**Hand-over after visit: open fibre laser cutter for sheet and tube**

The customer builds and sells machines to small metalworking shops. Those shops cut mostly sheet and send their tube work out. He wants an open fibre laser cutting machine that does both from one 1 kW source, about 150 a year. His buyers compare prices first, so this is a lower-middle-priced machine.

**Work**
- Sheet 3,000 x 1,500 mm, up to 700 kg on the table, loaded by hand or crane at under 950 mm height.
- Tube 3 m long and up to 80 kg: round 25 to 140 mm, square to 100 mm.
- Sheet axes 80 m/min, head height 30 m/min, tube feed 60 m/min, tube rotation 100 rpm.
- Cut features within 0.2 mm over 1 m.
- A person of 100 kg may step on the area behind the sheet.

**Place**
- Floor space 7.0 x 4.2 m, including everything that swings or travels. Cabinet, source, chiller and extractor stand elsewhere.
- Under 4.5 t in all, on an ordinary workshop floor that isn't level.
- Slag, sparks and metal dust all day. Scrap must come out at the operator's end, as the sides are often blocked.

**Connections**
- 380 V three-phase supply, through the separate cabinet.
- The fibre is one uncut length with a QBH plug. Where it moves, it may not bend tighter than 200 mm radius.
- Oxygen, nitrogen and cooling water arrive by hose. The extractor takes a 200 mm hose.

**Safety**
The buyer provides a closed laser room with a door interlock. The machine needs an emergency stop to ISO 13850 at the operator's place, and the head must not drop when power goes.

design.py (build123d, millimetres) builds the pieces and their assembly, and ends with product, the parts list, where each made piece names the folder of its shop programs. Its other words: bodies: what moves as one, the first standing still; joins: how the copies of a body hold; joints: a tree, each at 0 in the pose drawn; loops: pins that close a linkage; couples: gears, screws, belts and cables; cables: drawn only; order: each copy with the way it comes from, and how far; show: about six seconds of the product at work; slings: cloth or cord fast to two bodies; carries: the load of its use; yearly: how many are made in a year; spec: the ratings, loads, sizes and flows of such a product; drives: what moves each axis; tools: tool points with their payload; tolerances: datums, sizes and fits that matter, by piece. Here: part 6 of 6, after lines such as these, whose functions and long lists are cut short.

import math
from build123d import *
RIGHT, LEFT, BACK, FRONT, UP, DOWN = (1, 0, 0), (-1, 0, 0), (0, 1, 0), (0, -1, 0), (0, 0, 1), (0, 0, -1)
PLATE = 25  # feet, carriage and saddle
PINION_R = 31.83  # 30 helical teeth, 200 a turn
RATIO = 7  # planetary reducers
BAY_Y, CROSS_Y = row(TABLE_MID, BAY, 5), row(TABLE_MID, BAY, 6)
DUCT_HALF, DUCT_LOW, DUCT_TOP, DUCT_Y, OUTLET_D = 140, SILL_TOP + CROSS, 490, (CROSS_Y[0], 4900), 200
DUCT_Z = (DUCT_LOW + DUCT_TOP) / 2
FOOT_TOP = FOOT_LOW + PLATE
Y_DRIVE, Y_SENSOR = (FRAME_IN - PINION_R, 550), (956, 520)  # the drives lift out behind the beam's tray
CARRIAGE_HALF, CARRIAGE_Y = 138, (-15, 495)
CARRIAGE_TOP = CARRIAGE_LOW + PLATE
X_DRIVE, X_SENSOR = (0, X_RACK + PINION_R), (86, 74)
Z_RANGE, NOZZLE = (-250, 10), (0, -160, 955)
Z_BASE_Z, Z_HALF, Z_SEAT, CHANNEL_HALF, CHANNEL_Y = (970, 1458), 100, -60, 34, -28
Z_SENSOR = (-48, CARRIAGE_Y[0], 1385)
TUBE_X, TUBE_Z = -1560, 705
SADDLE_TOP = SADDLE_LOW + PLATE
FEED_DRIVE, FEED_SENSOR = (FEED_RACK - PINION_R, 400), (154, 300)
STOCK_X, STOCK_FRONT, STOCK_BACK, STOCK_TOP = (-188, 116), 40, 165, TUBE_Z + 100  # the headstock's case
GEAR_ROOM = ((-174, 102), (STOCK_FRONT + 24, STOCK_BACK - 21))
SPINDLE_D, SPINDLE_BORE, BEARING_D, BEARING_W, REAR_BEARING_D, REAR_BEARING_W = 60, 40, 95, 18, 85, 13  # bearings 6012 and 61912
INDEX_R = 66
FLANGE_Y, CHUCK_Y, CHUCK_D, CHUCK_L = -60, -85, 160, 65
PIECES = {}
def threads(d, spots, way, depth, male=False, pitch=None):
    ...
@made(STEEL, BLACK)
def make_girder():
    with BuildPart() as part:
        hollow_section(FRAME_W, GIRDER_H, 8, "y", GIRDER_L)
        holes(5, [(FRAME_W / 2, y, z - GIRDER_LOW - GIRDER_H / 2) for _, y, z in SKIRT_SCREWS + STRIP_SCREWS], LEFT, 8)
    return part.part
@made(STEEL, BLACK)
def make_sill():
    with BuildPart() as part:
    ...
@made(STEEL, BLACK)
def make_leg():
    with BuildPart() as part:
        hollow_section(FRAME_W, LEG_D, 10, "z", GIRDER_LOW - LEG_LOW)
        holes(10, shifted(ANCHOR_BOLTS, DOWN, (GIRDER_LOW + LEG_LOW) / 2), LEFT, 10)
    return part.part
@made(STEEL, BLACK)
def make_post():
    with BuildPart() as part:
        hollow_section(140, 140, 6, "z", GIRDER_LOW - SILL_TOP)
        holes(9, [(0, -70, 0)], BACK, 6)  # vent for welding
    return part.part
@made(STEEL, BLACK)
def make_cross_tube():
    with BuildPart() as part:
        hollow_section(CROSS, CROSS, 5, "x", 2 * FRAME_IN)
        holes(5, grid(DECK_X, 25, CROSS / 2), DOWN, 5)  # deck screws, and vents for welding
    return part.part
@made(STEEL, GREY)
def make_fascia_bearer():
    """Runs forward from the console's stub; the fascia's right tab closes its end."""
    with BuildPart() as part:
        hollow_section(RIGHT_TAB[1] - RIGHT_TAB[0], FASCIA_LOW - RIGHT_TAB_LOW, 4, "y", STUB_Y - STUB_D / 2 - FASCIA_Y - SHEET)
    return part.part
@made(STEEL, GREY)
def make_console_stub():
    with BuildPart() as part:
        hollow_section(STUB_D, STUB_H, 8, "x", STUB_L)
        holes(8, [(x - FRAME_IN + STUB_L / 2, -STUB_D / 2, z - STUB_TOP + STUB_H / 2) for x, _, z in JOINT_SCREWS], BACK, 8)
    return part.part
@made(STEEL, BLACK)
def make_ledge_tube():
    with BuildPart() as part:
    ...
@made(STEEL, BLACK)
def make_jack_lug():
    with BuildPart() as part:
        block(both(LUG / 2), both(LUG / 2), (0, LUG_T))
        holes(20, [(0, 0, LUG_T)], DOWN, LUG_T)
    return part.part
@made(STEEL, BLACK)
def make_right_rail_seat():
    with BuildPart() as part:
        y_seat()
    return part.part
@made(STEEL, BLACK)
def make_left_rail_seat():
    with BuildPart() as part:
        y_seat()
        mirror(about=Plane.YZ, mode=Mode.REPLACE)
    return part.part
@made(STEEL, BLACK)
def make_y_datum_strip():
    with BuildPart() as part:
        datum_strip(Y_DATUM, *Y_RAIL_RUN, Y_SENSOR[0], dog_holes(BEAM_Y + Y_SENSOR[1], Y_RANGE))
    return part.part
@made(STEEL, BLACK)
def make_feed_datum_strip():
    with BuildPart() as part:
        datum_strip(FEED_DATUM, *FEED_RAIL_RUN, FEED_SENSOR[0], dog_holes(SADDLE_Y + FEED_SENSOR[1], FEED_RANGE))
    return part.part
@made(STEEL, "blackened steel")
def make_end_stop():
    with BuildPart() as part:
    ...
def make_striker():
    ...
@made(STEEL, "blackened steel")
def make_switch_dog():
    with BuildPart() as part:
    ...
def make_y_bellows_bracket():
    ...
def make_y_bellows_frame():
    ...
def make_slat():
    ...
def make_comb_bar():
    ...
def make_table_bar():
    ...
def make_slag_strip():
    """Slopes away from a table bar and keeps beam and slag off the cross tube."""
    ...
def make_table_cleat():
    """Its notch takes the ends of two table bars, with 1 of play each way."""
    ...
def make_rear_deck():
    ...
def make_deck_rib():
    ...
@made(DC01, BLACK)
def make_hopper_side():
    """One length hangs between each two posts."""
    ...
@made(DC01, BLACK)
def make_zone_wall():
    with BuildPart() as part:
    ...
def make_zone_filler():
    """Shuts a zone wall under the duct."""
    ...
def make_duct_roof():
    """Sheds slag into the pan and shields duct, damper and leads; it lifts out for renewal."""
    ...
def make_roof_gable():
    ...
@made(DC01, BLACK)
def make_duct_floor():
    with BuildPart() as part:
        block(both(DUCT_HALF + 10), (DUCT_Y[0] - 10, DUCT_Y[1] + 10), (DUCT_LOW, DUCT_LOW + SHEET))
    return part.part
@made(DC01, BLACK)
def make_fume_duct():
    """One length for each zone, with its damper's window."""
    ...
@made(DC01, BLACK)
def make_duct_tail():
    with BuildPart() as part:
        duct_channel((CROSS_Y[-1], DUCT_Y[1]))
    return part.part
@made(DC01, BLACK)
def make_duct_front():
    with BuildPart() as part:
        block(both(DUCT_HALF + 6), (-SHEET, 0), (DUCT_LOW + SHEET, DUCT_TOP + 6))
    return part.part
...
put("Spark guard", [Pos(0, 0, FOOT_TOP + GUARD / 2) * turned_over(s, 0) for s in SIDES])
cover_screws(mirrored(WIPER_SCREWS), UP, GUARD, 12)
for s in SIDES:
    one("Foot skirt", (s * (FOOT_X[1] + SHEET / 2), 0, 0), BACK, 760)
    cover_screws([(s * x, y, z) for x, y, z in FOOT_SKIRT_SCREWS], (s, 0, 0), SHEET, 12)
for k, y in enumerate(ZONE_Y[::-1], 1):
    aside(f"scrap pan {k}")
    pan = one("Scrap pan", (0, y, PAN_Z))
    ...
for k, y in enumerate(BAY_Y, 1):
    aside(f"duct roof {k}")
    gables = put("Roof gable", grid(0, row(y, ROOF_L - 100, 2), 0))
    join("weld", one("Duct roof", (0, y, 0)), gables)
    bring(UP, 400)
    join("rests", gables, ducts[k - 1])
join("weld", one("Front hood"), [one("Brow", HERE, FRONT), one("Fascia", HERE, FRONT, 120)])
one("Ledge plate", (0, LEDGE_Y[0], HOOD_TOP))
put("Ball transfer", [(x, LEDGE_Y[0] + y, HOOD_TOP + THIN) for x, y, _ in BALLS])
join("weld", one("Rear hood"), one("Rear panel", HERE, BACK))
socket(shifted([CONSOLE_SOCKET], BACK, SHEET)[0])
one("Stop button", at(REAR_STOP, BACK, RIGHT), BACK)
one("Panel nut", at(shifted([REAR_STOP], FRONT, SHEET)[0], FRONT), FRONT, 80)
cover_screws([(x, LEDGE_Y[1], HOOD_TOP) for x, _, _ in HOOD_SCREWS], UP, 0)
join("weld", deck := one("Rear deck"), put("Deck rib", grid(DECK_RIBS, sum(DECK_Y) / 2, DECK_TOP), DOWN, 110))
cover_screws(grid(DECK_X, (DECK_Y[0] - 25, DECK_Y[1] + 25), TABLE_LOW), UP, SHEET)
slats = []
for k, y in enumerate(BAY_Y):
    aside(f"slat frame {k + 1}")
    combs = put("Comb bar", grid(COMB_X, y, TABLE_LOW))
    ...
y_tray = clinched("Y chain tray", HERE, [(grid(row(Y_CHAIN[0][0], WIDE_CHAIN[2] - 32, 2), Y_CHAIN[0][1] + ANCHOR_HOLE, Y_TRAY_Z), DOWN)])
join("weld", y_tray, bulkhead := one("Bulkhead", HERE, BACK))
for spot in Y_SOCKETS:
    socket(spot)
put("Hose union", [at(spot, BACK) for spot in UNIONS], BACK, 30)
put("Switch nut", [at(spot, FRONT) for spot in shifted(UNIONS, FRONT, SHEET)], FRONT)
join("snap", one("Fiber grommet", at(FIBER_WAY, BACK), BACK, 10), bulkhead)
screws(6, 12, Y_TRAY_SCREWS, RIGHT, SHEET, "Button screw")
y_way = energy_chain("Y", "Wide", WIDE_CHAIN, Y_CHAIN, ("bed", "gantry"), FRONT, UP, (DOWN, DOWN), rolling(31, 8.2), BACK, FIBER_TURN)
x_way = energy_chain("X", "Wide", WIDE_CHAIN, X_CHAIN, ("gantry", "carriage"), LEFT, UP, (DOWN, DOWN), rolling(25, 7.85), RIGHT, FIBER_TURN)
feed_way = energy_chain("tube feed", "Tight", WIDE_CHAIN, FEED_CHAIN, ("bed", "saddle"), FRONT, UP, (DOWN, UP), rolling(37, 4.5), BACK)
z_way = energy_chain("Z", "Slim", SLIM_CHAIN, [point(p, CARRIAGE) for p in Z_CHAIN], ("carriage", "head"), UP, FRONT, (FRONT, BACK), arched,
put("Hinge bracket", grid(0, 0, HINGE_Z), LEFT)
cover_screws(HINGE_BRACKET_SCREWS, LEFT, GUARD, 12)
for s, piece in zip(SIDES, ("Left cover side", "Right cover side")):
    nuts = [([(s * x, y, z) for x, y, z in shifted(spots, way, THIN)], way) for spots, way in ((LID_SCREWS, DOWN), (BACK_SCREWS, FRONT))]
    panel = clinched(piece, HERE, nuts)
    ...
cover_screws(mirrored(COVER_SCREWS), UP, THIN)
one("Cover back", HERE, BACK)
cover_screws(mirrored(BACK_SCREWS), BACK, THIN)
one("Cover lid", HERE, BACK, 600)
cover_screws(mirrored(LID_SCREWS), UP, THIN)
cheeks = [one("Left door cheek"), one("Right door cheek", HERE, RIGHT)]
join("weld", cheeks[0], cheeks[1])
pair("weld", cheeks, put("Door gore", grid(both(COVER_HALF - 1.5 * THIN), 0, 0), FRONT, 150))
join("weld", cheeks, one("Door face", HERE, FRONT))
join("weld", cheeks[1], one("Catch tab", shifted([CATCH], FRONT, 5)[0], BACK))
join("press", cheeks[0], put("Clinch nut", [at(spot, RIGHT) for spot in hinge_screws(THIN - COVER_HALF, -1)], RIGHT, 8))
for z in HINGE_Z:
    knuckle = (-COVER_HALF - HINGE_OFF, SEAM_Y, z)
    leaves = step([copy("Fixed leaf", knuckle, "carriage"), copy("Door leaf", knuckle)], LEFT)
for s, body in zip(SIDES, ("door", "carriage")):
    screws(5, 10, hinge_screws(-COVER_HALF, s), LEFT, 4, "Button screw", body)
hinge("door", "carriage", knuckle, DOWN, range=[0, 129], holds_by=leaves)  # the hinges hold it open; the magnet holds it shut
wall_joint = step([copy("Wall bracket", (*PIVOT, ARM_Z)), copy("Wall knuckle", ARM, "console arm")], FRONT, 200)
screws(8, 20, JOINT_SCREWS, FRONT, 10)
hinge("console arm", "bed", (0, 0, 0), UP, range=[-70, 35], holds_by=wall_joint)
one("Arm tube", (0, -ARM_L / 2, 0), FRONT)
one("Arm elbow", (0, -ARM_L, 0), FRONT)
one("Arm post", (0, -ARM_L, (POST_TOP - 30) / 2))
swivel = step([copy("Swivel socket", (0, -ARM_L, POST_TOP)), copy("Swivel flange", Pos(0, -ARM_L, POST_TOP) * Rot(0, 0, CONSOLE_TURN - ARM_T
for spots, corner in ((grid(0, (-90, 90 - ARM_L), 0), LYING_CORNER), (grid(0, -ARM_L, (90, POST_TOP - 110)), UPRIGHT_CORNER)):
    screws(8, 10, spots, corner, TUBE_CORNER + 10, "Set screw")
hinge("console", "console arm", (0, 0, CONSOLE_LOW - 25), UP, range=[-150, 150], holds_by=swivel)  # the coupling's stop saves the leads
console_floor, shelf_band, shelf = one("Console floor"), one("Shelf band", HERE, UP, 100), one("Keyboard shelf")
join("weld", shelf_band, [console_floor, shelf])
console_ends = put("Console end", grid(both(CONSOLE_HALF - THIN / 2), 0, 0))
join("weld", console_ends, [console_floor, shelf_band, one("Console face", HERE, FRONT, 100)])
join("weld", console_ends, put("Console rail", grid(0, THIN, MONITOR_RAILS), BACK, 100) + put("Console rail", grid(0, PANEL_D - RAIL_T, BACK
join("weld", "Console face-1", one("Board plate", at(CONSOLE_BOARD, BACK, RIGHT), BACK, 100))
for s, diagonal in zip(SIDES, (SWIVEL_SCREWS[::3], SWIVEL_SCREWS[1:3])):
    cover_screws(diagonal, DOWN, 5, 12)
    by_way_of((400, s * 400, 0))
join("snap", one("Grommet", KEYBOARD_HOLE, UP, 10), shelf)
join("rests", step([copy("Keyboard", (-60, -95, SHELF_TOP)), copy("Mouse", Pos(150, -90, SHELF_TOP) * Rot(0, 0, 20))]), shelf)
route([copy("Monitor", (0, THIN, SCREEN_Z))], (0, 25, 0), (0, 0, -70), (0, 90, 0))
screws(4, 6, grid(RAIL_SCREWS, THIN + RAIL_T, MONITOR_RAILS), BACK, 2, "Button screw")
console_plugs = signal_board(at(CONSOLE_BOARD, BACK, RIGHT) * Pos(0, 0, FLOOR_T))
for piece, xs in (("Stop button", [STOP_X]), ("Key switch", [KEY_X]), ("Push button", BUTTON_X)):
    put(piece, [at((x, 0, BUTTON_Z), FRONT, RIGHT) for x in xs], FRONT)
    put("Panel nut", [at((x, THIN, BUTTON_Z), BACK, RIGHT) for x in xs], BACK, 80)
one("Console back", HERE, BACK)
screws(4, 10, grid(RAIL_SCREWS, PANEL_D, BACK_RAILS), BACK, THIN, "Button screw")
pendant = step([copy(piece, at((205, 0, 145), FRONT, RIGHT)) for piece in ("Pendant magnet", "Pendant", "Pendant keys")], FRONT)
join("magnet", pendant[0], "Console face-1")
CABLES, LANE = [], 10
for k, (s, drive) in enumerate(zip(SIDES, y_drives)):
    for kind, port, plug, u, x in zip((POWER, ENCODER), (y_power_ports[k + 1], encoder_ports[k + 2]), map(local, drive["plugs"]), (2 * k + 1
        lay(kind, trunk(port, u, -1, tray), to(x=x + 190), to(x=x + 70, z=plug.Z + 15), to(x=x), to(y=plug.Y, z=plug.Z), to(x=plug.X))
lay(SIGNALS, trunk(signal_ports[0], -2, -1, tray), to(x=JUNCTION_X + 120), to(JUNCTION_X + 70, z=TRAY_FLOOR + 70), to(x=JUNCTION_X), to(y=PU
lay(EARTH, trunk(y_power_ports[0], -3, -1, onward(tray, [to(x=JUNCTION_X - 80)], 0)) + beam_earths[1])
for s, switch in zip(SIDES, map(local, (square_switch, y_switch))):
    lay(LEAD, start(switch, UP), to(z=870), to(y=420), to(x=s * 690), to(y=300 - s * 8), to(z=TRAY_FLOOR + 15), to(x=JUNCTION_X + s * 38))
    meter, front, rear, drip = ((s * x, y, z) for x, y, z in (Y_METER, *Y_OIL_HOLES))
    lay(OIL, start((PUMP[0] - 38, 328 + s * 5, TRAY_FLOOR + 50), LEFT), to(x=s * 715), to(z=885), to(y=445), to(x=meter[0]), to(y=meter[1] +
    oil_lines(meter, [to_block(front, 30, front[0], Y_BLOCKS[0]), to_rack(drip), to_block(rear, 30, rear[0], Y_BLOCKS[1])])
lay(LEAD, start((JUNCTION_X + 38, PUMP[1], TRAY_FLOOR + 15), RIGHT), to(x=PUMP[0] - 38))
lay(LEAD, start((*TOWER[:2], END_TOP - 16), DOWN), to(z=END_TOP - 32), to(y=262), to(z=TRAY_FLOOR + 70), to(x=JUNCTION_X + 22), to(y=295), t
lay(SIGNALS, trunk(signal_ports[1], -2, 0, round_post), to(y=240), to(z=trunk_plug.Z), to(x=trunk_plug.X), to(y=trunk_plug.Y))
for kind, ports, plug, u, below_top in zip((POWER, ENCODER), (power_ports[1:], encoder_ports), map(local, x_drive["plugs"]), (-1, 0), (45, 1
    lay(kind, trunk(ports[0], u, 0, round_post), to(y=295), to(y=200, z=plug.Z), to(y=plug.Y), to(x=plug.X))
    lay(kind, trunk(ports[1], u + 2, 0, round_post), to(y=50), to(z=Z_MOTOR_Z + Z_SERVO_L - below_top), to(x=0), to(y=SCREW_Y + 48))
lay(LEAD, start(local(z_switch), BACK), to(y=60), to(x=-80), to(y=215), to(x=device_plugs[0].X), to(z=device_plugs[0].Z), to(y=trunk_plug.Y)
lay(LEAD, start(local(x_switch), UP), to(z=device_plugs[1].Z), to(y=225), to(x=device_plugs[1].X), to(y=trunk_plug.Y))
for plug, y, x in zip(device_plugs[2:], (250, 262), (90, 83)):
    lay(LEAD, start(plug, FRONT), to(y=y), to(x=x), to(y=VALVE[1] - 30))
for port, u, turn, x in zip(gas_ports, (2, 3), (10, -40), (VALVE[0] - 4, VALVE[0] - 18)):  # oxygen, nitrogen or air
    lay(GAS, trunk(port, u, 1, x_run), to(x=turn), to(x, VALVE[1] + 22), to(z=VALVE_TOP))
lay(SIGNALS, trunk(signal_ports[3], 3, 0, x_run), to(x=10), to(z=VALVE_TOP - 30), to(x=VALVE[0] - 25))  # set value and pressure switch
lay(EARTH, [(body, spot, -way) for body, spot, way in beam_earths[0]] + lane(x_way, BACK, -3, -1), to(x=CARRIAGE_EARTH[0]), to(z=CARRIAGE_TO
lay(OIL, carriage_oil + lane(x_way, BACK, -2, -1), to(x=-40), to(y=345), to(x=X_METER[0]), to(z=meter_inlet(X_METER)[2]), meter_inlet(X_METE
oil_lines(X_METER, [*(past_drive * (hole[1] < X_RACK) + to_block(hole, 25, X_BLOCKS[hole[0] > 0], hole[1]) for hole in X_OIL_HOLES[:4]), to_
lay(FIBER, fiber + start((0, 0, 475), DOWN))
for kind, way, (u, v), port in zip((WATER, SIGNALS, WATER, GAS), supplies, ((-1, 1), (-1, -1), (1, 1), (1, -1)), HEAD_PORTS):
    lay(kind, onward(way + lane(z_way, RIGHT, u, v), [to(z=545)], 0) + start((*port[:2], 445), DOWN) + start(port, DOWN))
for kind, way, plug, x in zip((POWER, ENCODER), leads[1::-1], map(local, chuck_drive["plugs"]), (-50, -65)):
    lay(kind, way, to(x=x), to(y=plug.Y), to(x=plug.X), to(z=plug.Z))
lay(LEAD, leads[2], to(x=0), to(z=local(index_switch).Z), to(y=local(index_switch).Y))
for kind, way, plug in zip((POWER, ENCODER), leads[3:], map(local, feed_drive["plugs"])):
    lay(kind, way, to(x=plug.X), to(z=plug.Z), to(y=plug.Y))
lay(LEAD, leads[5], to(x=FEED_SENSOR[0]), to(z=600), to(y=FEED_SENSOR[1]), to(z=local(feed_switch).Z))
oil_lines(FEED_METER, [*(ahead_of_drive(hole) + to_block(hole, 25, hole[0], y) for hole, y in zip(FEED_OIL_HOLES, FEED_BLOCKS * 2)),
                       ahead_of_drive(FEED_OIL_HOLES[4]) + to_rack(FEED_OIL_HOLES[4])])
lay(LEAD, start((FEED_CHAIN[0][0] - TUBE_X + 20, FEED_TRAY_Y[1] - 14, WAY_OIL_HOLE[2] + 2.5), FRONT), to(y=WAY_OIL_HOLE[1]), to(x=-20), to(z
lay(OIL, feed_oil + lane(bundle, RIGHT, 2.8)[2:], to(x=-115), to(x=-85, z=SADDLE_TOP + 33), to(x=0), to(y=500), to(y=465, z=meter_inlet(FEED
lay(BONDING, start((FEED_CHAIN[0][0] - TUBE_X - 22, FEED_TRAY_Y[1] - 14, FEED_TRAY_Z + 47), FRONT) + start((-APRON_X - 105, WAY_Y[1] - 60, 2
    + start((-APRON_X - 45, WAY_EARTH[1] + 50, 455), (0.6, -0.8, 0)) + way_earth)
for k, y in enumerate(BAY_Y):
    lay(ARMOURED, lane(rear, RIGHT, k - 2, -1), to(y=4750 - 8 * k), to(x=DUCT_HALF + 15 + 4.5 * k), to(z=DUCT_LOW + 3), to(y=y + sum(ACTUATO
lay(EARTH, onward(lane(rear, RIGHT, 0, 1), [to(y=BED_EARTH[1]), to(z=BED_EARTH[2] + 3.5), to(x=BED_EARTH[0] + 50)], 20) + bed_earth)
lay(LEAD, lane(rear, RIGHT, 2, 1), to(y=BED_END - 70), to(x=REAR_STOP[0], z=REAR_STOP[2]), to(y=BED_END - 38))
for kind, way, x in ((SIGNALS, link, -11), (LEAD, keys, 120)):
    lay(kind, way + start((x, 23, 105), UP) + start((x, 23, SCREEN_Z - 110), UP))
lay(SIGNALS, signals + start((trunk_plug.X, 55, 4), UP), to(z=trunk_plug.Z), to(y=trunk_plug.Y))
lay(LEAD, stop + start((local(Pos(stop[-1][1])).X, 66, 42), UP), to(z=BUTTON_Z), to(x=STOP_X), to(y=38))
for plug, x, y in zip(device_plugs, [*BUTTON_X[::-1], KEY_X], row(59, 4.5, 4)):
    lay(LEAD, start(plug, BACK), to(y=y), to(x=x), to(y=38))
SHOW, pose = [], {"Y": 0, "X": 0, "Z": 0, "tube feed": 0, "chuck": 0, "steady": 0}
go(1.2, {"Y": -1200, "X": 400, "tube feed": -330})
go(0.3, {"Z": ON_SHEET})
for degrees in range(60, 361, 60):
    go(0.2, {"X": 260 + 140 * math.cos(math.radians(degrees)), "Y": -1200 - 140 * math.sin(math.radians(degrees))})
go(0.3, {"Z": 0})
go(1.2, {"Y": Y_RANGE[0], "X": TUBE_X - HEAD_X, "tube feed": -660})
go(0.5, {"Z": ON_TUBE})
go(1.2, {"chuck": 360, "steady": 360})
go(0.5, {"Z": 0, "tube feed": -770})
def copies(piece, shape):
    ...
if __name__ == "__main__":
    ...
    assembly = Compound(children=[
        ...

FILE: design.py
        *copies("Gear case lid", make_gear_case_lid()),  # Gear case lid
        *copies("Spindle lock nut", make_spindle_lock_nut()),  # Spindle lock nut
        *copies("Reducer output", make_reducer_output()),  # Reducer output
        *copies("Reducer input", make_reducer_input()),  # Reducer input
        *copies("Reducer housing", make_reducer_housing()),  # Reducer housing
        *copies("Servo stator", make_servo_stator()),  # Servo stator
        *copies("Servo rotor", make_servo_rotor()),  # Servo rotor
        *copies("Spindle pinion", make_spindle_pinion()),  # Spindle pinion
        *copies("Shaft washer", make_shaft_washer()),  # Shaft washer
        *copies("Proximity switch", make_proximity_switch()),  # Proximity switch
        *copies("Switch nut", make_switch_nut()),  # Switch nut
        *copies("Mesh plate", make_mesh_plate()),  # Mesh plate
        *copies("Rack pinion", make_rack_pinion()),  # Rack pinion
        *copies("Feed bellows frame", make_feed_bellows_frame()),  # Feed bellows frame
        *copies("Feed bellows bracket", make_feed_bellows_bracket()),  # Feed bellows bracket
        *copies("Chain arm", make_chain_arm()),  # Chain arm
        *copies("Chuck housing", make_chuck_housing()),  # Chuck housing
        *copies("Housing front", make_housing_front()),  # Housing front
        *copies("Housing back", make_housing_back()),  # Housing back
        *copies("Pedestal base", make_pedestal_base()),  # Pedestal base
        *copies("Pedestal", make_pedestal()),  # Pedestal
        *copies("Steady bearing", make_steady_bearing()),  # Steady bearing
        *copies("Steady disc", make_steady_disc()),  # Steady disc
        *copies("Steady roller", make_steady_roller()),  # Steady roller
        *copies("Steady gib", make_steady_gib()),  # Steady gib
        *copies("Steady adjuster", make_steady_adjuster()),  # Steady adjuster
        *copies("Way tip", make_way_tip()),  # Way tip
        *copies("Tip bellows", make_tip_bellows()),  # Tip bellows
        *copies("Tail panel", make_tail_panel()),  # Tail panel
        *copies("Y rail", make_y_rail()),  # Y rail
        *copies("Y block", make_y_block()),  # Y block
        *copies("Y rack", make_y_rack()),  # Y rack
        *copies("Beam", make_beam()),  # Beam
        *copies("Left foot plate", make_left_foot_plate()),  # Left foot plate
        *copies("Right foot", make_right_foot()),  # Right foot
        *copies("Left foot", make_left_foot()),  # Left foot
        *copies("Dowel", make_dowel()),  # Dowel
        *copies("Right foot plate", make_right_foot_plate()),  # Right foot plate
        *copies("X rail", make_x_rail()),  # X rail
        *copies("X rack", make_x_rack()),  # X rack
        *copies("X block", make_x_block()),  # X block
        *copies("X chain tray", make_x_chain_tray()),  # X chain tray
        *copies("Oil pump", make_oil_pump()),  # Oil pump
        *copies("Junction box", make_junction_box()),  # Junction box

        *copies("Cable drop", make_cable_drop()),  # Cable drop
        *copies("Carriage plate", make_carriage_plate()),  # Carriage plate
        *copies("Gusset", make_gusset()),  # Gusset
        *copies("Chain post", make_chain_post()),  # Chain post
        *copies("Standoff", make_standoff()),  # Standoff
        *copies("Signal board", make_signal_board()),  # Signal board
        *copies("Chain perch", make_chain_perch()),  # Chain perch
        *copies("Gas valve", make_gas_valve()),  # Gas valve
        *copies("Z base", make_z_base()),  # Z base
        *copies("Z rail", make_z_rail()),  # Z rail
        *copies("Z block", make_z_block()),  # Z block
        *copies("Ball screw", make_ball_screw()),  # Ball screw
        *copies("Ball nut", make_ball_nut()),  # Ball nut
        *copies("Nut block", make_nut_block()),  # Nut block
        *copies("Upper bearing seat", make_upper_bearing_seat()),  # Upper bearing seat
        *copies("Thrust outer ring", make_thrust_outer_ring()),  # Thrust outer ring
        *copies("Thrust inner ring", make_thrust_inner_ring()),  # Thrust inner ring
        *copies("Screw lock nut", make_screw_lock_nut()),  # Screw lock nut
        *copies("Bearing retainer", make_bearing_retainer()),  # Bearing retainer
        *copies("Lower bearing seat", make_lower_bearing_seat()),  # Lower bearing seat
        *copies("Tail outer ring", make_tail_outer_ring()),  # Tail outer ring
        *copies("Tail inner ring", make_tail_inner_ring()),  # Tail inner ring
        *copies("Z buffer", make_z_buffer()),  # Z buffer
        *copies("Coupling", make_coupling()),  # Coupling
        *copies("Z motor plate", make_z_motor_plate()),  # Z motor plate
        *copies("Z servo stator", make_z_servo_stator()),  # Z servo stator
        *copies("Z servo rotor", make_z_servo_rotor()),  # Z servo rotor
        *copies("Z slide", make_z_slide()),  # Z slide
        *copies("Chain mast", make_chain_mast()),  # Chain mast
        *copies("Cutting head", make_cutting_head()),  # Cutting head
        *copies("Ceramic ring", make_ceramic_ring()),  # Ceramic ring
        *copies("Nozzle", make_nozzle()),  # Nozzle
        *copies("Lens", make_lens()),  # Lens
        *copies("X bellows frame", make_x_bellows_frame()),  # X bellows frame
        *copies("Left end cover", make_left_end_cover()),  # Left end cover
        *copies("Left end panel", make_left_end_panel()),  # Left end panel
        *copies("Right end cover", make_right_end_cover()),  # Right end cover
        *copies("Right end panel", make_right_end_panel()),  # Right end panel
        *copies("Signal tower", make_signal_tower()),  # Signal tower
        *copies("Green tier", make_green_tier()),  # Green tier
        *copies("Amber tier", make_amber_tier()),  # Amber tier
        *copies("Red tier", make_red_tier()),  # Red tier
        *copies("Panel nut", make_panel_nut()),  # Panel nut
        *copies("Y bellows frame", make_y_bellows_frame()),  # Y bellows frame
        *copies("Y bellows bracket", make_y_bellows_bracket()),  # Y bellows bracket
        *copies("Spark guard", make_spark_guard()),  # Spark guard
        *copies("Foot skirt", make_foot_skirt()),  # Foot skirt
        *copies("Scrap pan", make_scrap_pan()),  # Scrap pan
        *copies("Front hood", make_front_hood()),  # Front hood
        *copies("Brow", make_brow()),  # Brow
        *copies("Fascia", make_fascia()),  # Fascia
        *copies("Ledge plate", make_ledge_plate()),  # Ledge plate
        *copies("Ball transfer", make_ball_transfer()),  # Ball transfer
        *copies("Rear hood", make_rear_hood()),  # Rear hood
        *copies("Rear panel", make_rear_panel()),  # Rear panel
        *copies("Rear deck", make_rear_deck()),  # Rear deck
        *copies("Comb bar", make_comb_bar()),  # Comb bar
        *copies("Table bar", make_table_bar()),  # Table bar
        *copies("Slat", make_slat()),  # Slat
        *copies("Y chain tray", make_y_chain_tray()),  # Y chain tray
        *copies("Wide end link", make_wide_end_link()),  # Wide end link
        *copies("Wide outer link", make_wide_outer_link()),  # Wide outer link
        *copies("Wide inner link", make_wide_inner_link()),  # Wide inner link
        *copies("Slim end link", make_slim_end_link()),  # Slim end link
        *copies("Slim outer link", make_slim_outer_link()),  # Slim outer link
        *copies("Slim inner link", make_slim_inner_link()),  # Slim inner link
        *copies("Hinge bracket", make_hinge_bracket()),  # Hinge bracket
        *copies("Left cover side", make_left_cover_side()),  # Left cover side
        *copies("Right cover side", make_right_cover_side()),  # Right cover side
        *copies("Catch tab", make_catch_tab()),  # Catch tab
        *copies("Door magnet", make_door_magnet()),  # Door magnet
        *copies("Cover back", make_cover_back()),  # Cover back
        *copies("Cover lid", make_cover_lid()),  # Cover lid
        *copies("Left door cheek", make_left_door_cheek()),  # Left door cheek
        *copies("Right door cheek", make_right_door_cheek()),  # Right door cheek
        *copies("Door gore", make_door_gore()),  # Door gore
        *copies("Door face", make_door_face()),  # Door face
        *copies("Fixed leaf", make_fixed_leaf()),  # Fixed leaf
        *copies("Door leaf", make_door_leaf()),  # Door leaf
        *copies("Wall bracket", make_wall_bracket()),  # Wall bracket
        *copies("Wall knuckle", make_wall_knuckle()),  # Wall knuckle
        *copies("Arm tube", make_arm_tube()),  # Arm tube
        *copies("Arm elbow", make_arm_elbow()),  # Arm elbow
        *copies("Arm post", make_arm_post()),  # Arm post
        *copies("Swivel socket", make_swivel_socket()),  # Swivel socket
        *copies("Swivel flange", make_swivel_flange()),  # Swivel flange
        *copies("Console floor", make_console_floor()),  # Console floor
        *copies("Keyboard shelf", make_keyboard_shelf()),  # Keyboard shelf
        *copies("Shelf band", make_shelf_band()),  # Shelf band
        *copies("Console end", make_console_end()),  # Console end
        *copies("Console face", make_console_face()),  # Console face
        *copies("Console rail", make_console_rail()),  # Console rail
        *copies("Board plate", make_board_plate()),  # Board plate
        *copies("Grommet", make_grommet()),  # Grommet
        *copies("Keyboard", make_keyboard()),  # Keyboard
        *copies("Mouse", make_mouse()),  # Mouse
        *copies("Monitor", make_monitor()),  # Monitor
        *copies("Stop button", make_stop_button()),  # Stop button
        *copies("Key switch", make_key_switch()),  # Key switch
        *copies("Push button", make_push_button()),  # Push button
        *copies("Console back", make_console_back()),  # Console back
        *copies("Pendant magnet", make_pendant_magnet()),  # Pendant magnet
        *copies("Pendant", make_pendant()),  # Pendant
        *copies("Pendant keys", make_pendant_keys()),  # Pendant keys
        *copies("Zone filler", make_zone_filler()),  # Zone filler
        *copies("Table cleat", make_table_cleat()),  # Table cleat
        *copies("Striker", make_striker()),  # Striker
        *copies("Bearing cap", make_bearing_cap()),  # Bearing cap
        *copies("Spindle plug", make_spindle_plug()),  # Spindle plug
        *copies("Metering block", make_metering_block()),  # Metering block
        *copies("Mesh washer", make_mesh_washer()),  # Mesh washer
        *copies("Y servo stator", make_y_servo_stator()),  # Y servo stator
        *copies("Y servo rotor", make_y_servo_rotor()),  # Y servo rotor
        *copies("Pan ramp", make_pan_ramp()),  # Pan ramp
        *copies("Pan hook", make_pan_hook()),  # Pan hook
        *copies("Pan handle", make_pan_handle()),  # Pan handle
        *copies("Pan wheel", make_pan_wheel()),  # Pan wheel
        *copies("Wheel nut", make_wheel_nut()),  # Wheel nut
        *copies("Roof gable", make_roof_gable()),  # Roof gable
        *copies("Duct roof", make_duct_roof()),  # Duct roof
        *copies("Deck rib", make_deck_rib()),  # Deck rib
        *copies("Slag strip", make_slag_strip()),  # Slag strip
        *copies("Bulkhead", make_bulkhead()),  # Bulkhead
        *copies("Hose union", make_hose_union()),  # Hose union
        *copies("Fiber grommet", make_fiber_grommet()),  # Fiber grommet
        *copies("Tight end link", make_tight_end_link()),  # Tight end link
        *copies("Tight outer link", make_tight_outer_link()),  # Tight outer link
        *copies("Tight inner link", make_tight_inner_link()),  # Tight inner link
        *copies("Button screw M5x10", make_screw("Button screw", 5, 10)),  # Button screw M5x10
        *copies("Bolt M10x20", make_screw("Bolt", 10, 20)),  # Bolt M10x20
        *copies("Bolt M6x16", make_screw("Bolt", 6, 16)),  # Bolt M6x16
        *copies("Button screw M6x12", make_screw("Button screw", 6, 12)),  # Button screw M6x12
        *copies("Screw M6x25", make_screw("Screw", 6, 25)),  # Screw M6x25
        *copies("Screw M6x30", make_screw("Screw", 6, 30)),  # Screw M6x30
        *copies("Screw M4x12", make_screw("Screw", 4, 12)),  # Screw M4x12
        *copies("Screw M10x45", make_screw("Screw", 10, 45)),  # Screw M10x45
        *copies("Screw M8x30", make_screw("Screw", 8, 30)),  # Screw M8x30
        *copies("Screw M8x40", make_screw("Screw", 8, 40)),  # Screw M8x40
        *copies("Screw M6x12", make_screw("Screw", 6, 12)),  # Screw M6x12
        *copies("Screw M6x20", make_screw("Screw", 6, 20)),  # Screw M6x20
        *copies("Screw M8x20", make_screw("Screw", 8, 20)),  # Screw M8x20
        *copies("Button screw M4x10", make_screw("Button screw", 4, 10)),  # Button screw M4x10
        *copies("Button screw M5x12", make_screw("Button screw", 5, 12)),  # Button screw M5x12
        *copies("Screw M10x30", make_screw("Screw", 10, 30)),  # Screw M10x30
        *copies("Screw M5x20", make_screw("Screw", 5, 20)),  # Screw M5x20
        *copies("Screw M8x25", make_screw("Screw", 8, 25)),  # Screw M8x25
        *copies("Screw M6x35", make_screw("Screw", 6, 35)),  # Screw M6x35
        *copies("Screw M3x6", make_screw("Screw", 3, 6)),  # Screw M3x6
        *copies("Screw M4x20", make_screw("Screw", 4, 20)),  # Screw M4x20
        *copies("Screw M5x12", make_screw("Screw", 5, 12)),  # Screw M5x12
        *copies("Set screw M8x20", make_screw("Set screw", 8, 20)),  # Set screw M8x20
        *copies("Screw M8x45", make_screw("Screw", 8, 45)),  # Screw M8x45
        *copies("Screw M8x60", make_screw("Screw", 8, 60)),  # Screw M8x60
        *copies("Screw M4x16", make_screw("Screw", 4, 16)),  # Screw M4x16
        *copies("Button screw M4x8", make_screw("Button screw", 4, 8)),  # Button screw M4x8
        *copies("Set screw M8x10", make_screw("Set screw", 8, 10)),  # Set screw M8x10
        *copies("Button screw M4x6", make_screw("Button screw", 4, 6)),  # Button screw M4x6
    ])

FINE_THREADS = {
    "Spindle": threads(SPINDLE_D, [(0, 0, STOCK_BACK + 2)], UP, 16, True, 2),
    "Right foot plate": threads(12, [(*Y_SENSOR, FOOT_TOP)], DOWN, PLATE),
    "Left foot plate": threads(12, [(-Y_SENSOR[0], Y_SENSOR[1], FOOT_TOP)], DOWN, PLATE),
    "Carriage plate": threads(12, [(*X_SENSOR, CARRIAGE_TOP)], DOWN, PLATE),
    "Saddle": threads(12, [(*FEED_SENSOR, SADDLE_TOP)], DOWN, PLATE),
    "Z base": threads(12, [Z_SENSOR], FRONT, CARRIAGE_Y[0] - Z_SEAT),
    "Headstock": threads(12, [(0, STOCK_BACK, TUBE_Z + INDEX_R)], FRONT, STOCK_BACK - GEAR_ROOM[1][1]),
}
RACK_FORCE, Y_FORCE = (torque * RATIO * 0.95 / PINION_R * 1000 for torque in (2.4, 3.18))
product = {
    "name": "Open fiber laser cutter for sheet and tube",
    "yearly": 150,

    "pieces": PIECES | {piece: PIECES[piece] | {"threads": planned} for piece, planned in FINE_THREADS.items()},
    "bodies": BODIES,
    "joins": JOINS,
    "joints": JOINTS,
    "couples": COUPLES,
    "loops": LOOPS,
    "slings": SLINGS,
    "drives": [
        # Two servos drive Y, one on each foot; the right one is named and the rating is their sum
        {"joint": "Y", "by": y_drives[1]["motor"], "rated": round(2 * Y_FORCE), "peak": round(6 * Y_FORCE), "speed": 1333},
        {"joint": "X", "by": x_drive["motor"], "rated": round(RACK_FORCE), "peak": round(3 * RACK_FORCE), "speed": 1333},
        {"joint": "Z", "by": z_motor, "rated": 700, "peak": 2100, "speed": 500, "brake": True},
        {"joint": "tube feed", "by": feed_drive["motor"], "rated": round(RACK_FORCE), "peak": round(3 * RACK_FORCE), "speed": 1000},
        {"joint": "chuck", "by": chuck_drive["motor"], "rated": 45, "peak": 135, "speed": 600},
    ],
    "tools": [{"on": "Nozzle-1", "at": point(NOZZLE, CARRIAGE), "payload_kg": 0},
              {"on": "Lathe chuck-1", "at": point((0, CHUCK_Y - CHUCK_L, TUBE_Z), SADDLE), "payload_kg": 80}],
    # The cabinet stands apart (380 V, 3 phases, 25 A) and feeds six sockets: four on the Y tray's bulkhead, one on the feed tray, one on the rear panel.
    # 220 V from six servo drives: left and right Y (18 A peak each) through one power socket, X and Z through the other, feed and chuck
    #   through the feed socket (14 A peak at most); each motor has a power lead 4 x 1.5 mm2 with its earth, and an encoder lead (5 V, 0.2 A).
    # 24 V, 10 A from the cabinet's supply: the Z brake (0.3 A, from the Z drive's brake relay, two more cores in its power lead);
    #   the head's focus motor and height sensor (1 A, head lead); the carriage's signal board (X and Z switches, both gas solenoids);
    #   the gas block's screened lead (supply and 0 to 10 V set value of the proportional valve, pressure switch);
    #   the junction box (both Y switches, oil pump, signal tower); the feed and index switches and the tube bed's oil pump (feed socket);
    #   the five dampers, the monitor and the console's signal board (key switch, three buttons) through the rear socket.
    # Protection: breaker and 30 mA type B RCD in the cabinet, a fuse for each 24 V branch, 1.5 A on each signal board.
    # Earth: 6 mm2 conductors of their own to studs on the main frame, the tube bed, the beam and the carriage; the console has 24 V only.
    # Stop: both contacts of each stop button, at the console and in the rear panel, go on a lead of their own to the cabinet. There the buttons
    #   lie in series in both channels of the safety relay, which opens the laser interlock, shuts the gas,
    #   has the drives brake at full torque, and after 0.3 s opens their contactor and lets the Z brake fall.
    "cables": CABLES,
    # Dowel holes are reamed through both pieces once these are aligned
    "tolerances": {"together": [["Headstock", "Saddle"], *[[f"{side} foot", other] for side in ("Left", "Right") for other in ("Beam", f"{side} foot plate")]]},
    "order": ORDER,
    "show": SHOW,
    "carries": [{"on": slats, "newtons": 7000}, {"on": [deck], "newtons": 1000}],
    "spec": {"grams": 3500000, "volts": 380,
             "flows": [{"of": "air", "bar": 0.02, "in": (DUCT_HALF - 60, BAY_Y[0], DUCT_Z), "out": (0, DUCT_Y[1] + 100, DUCT_Z), "bore": 110}]},
}
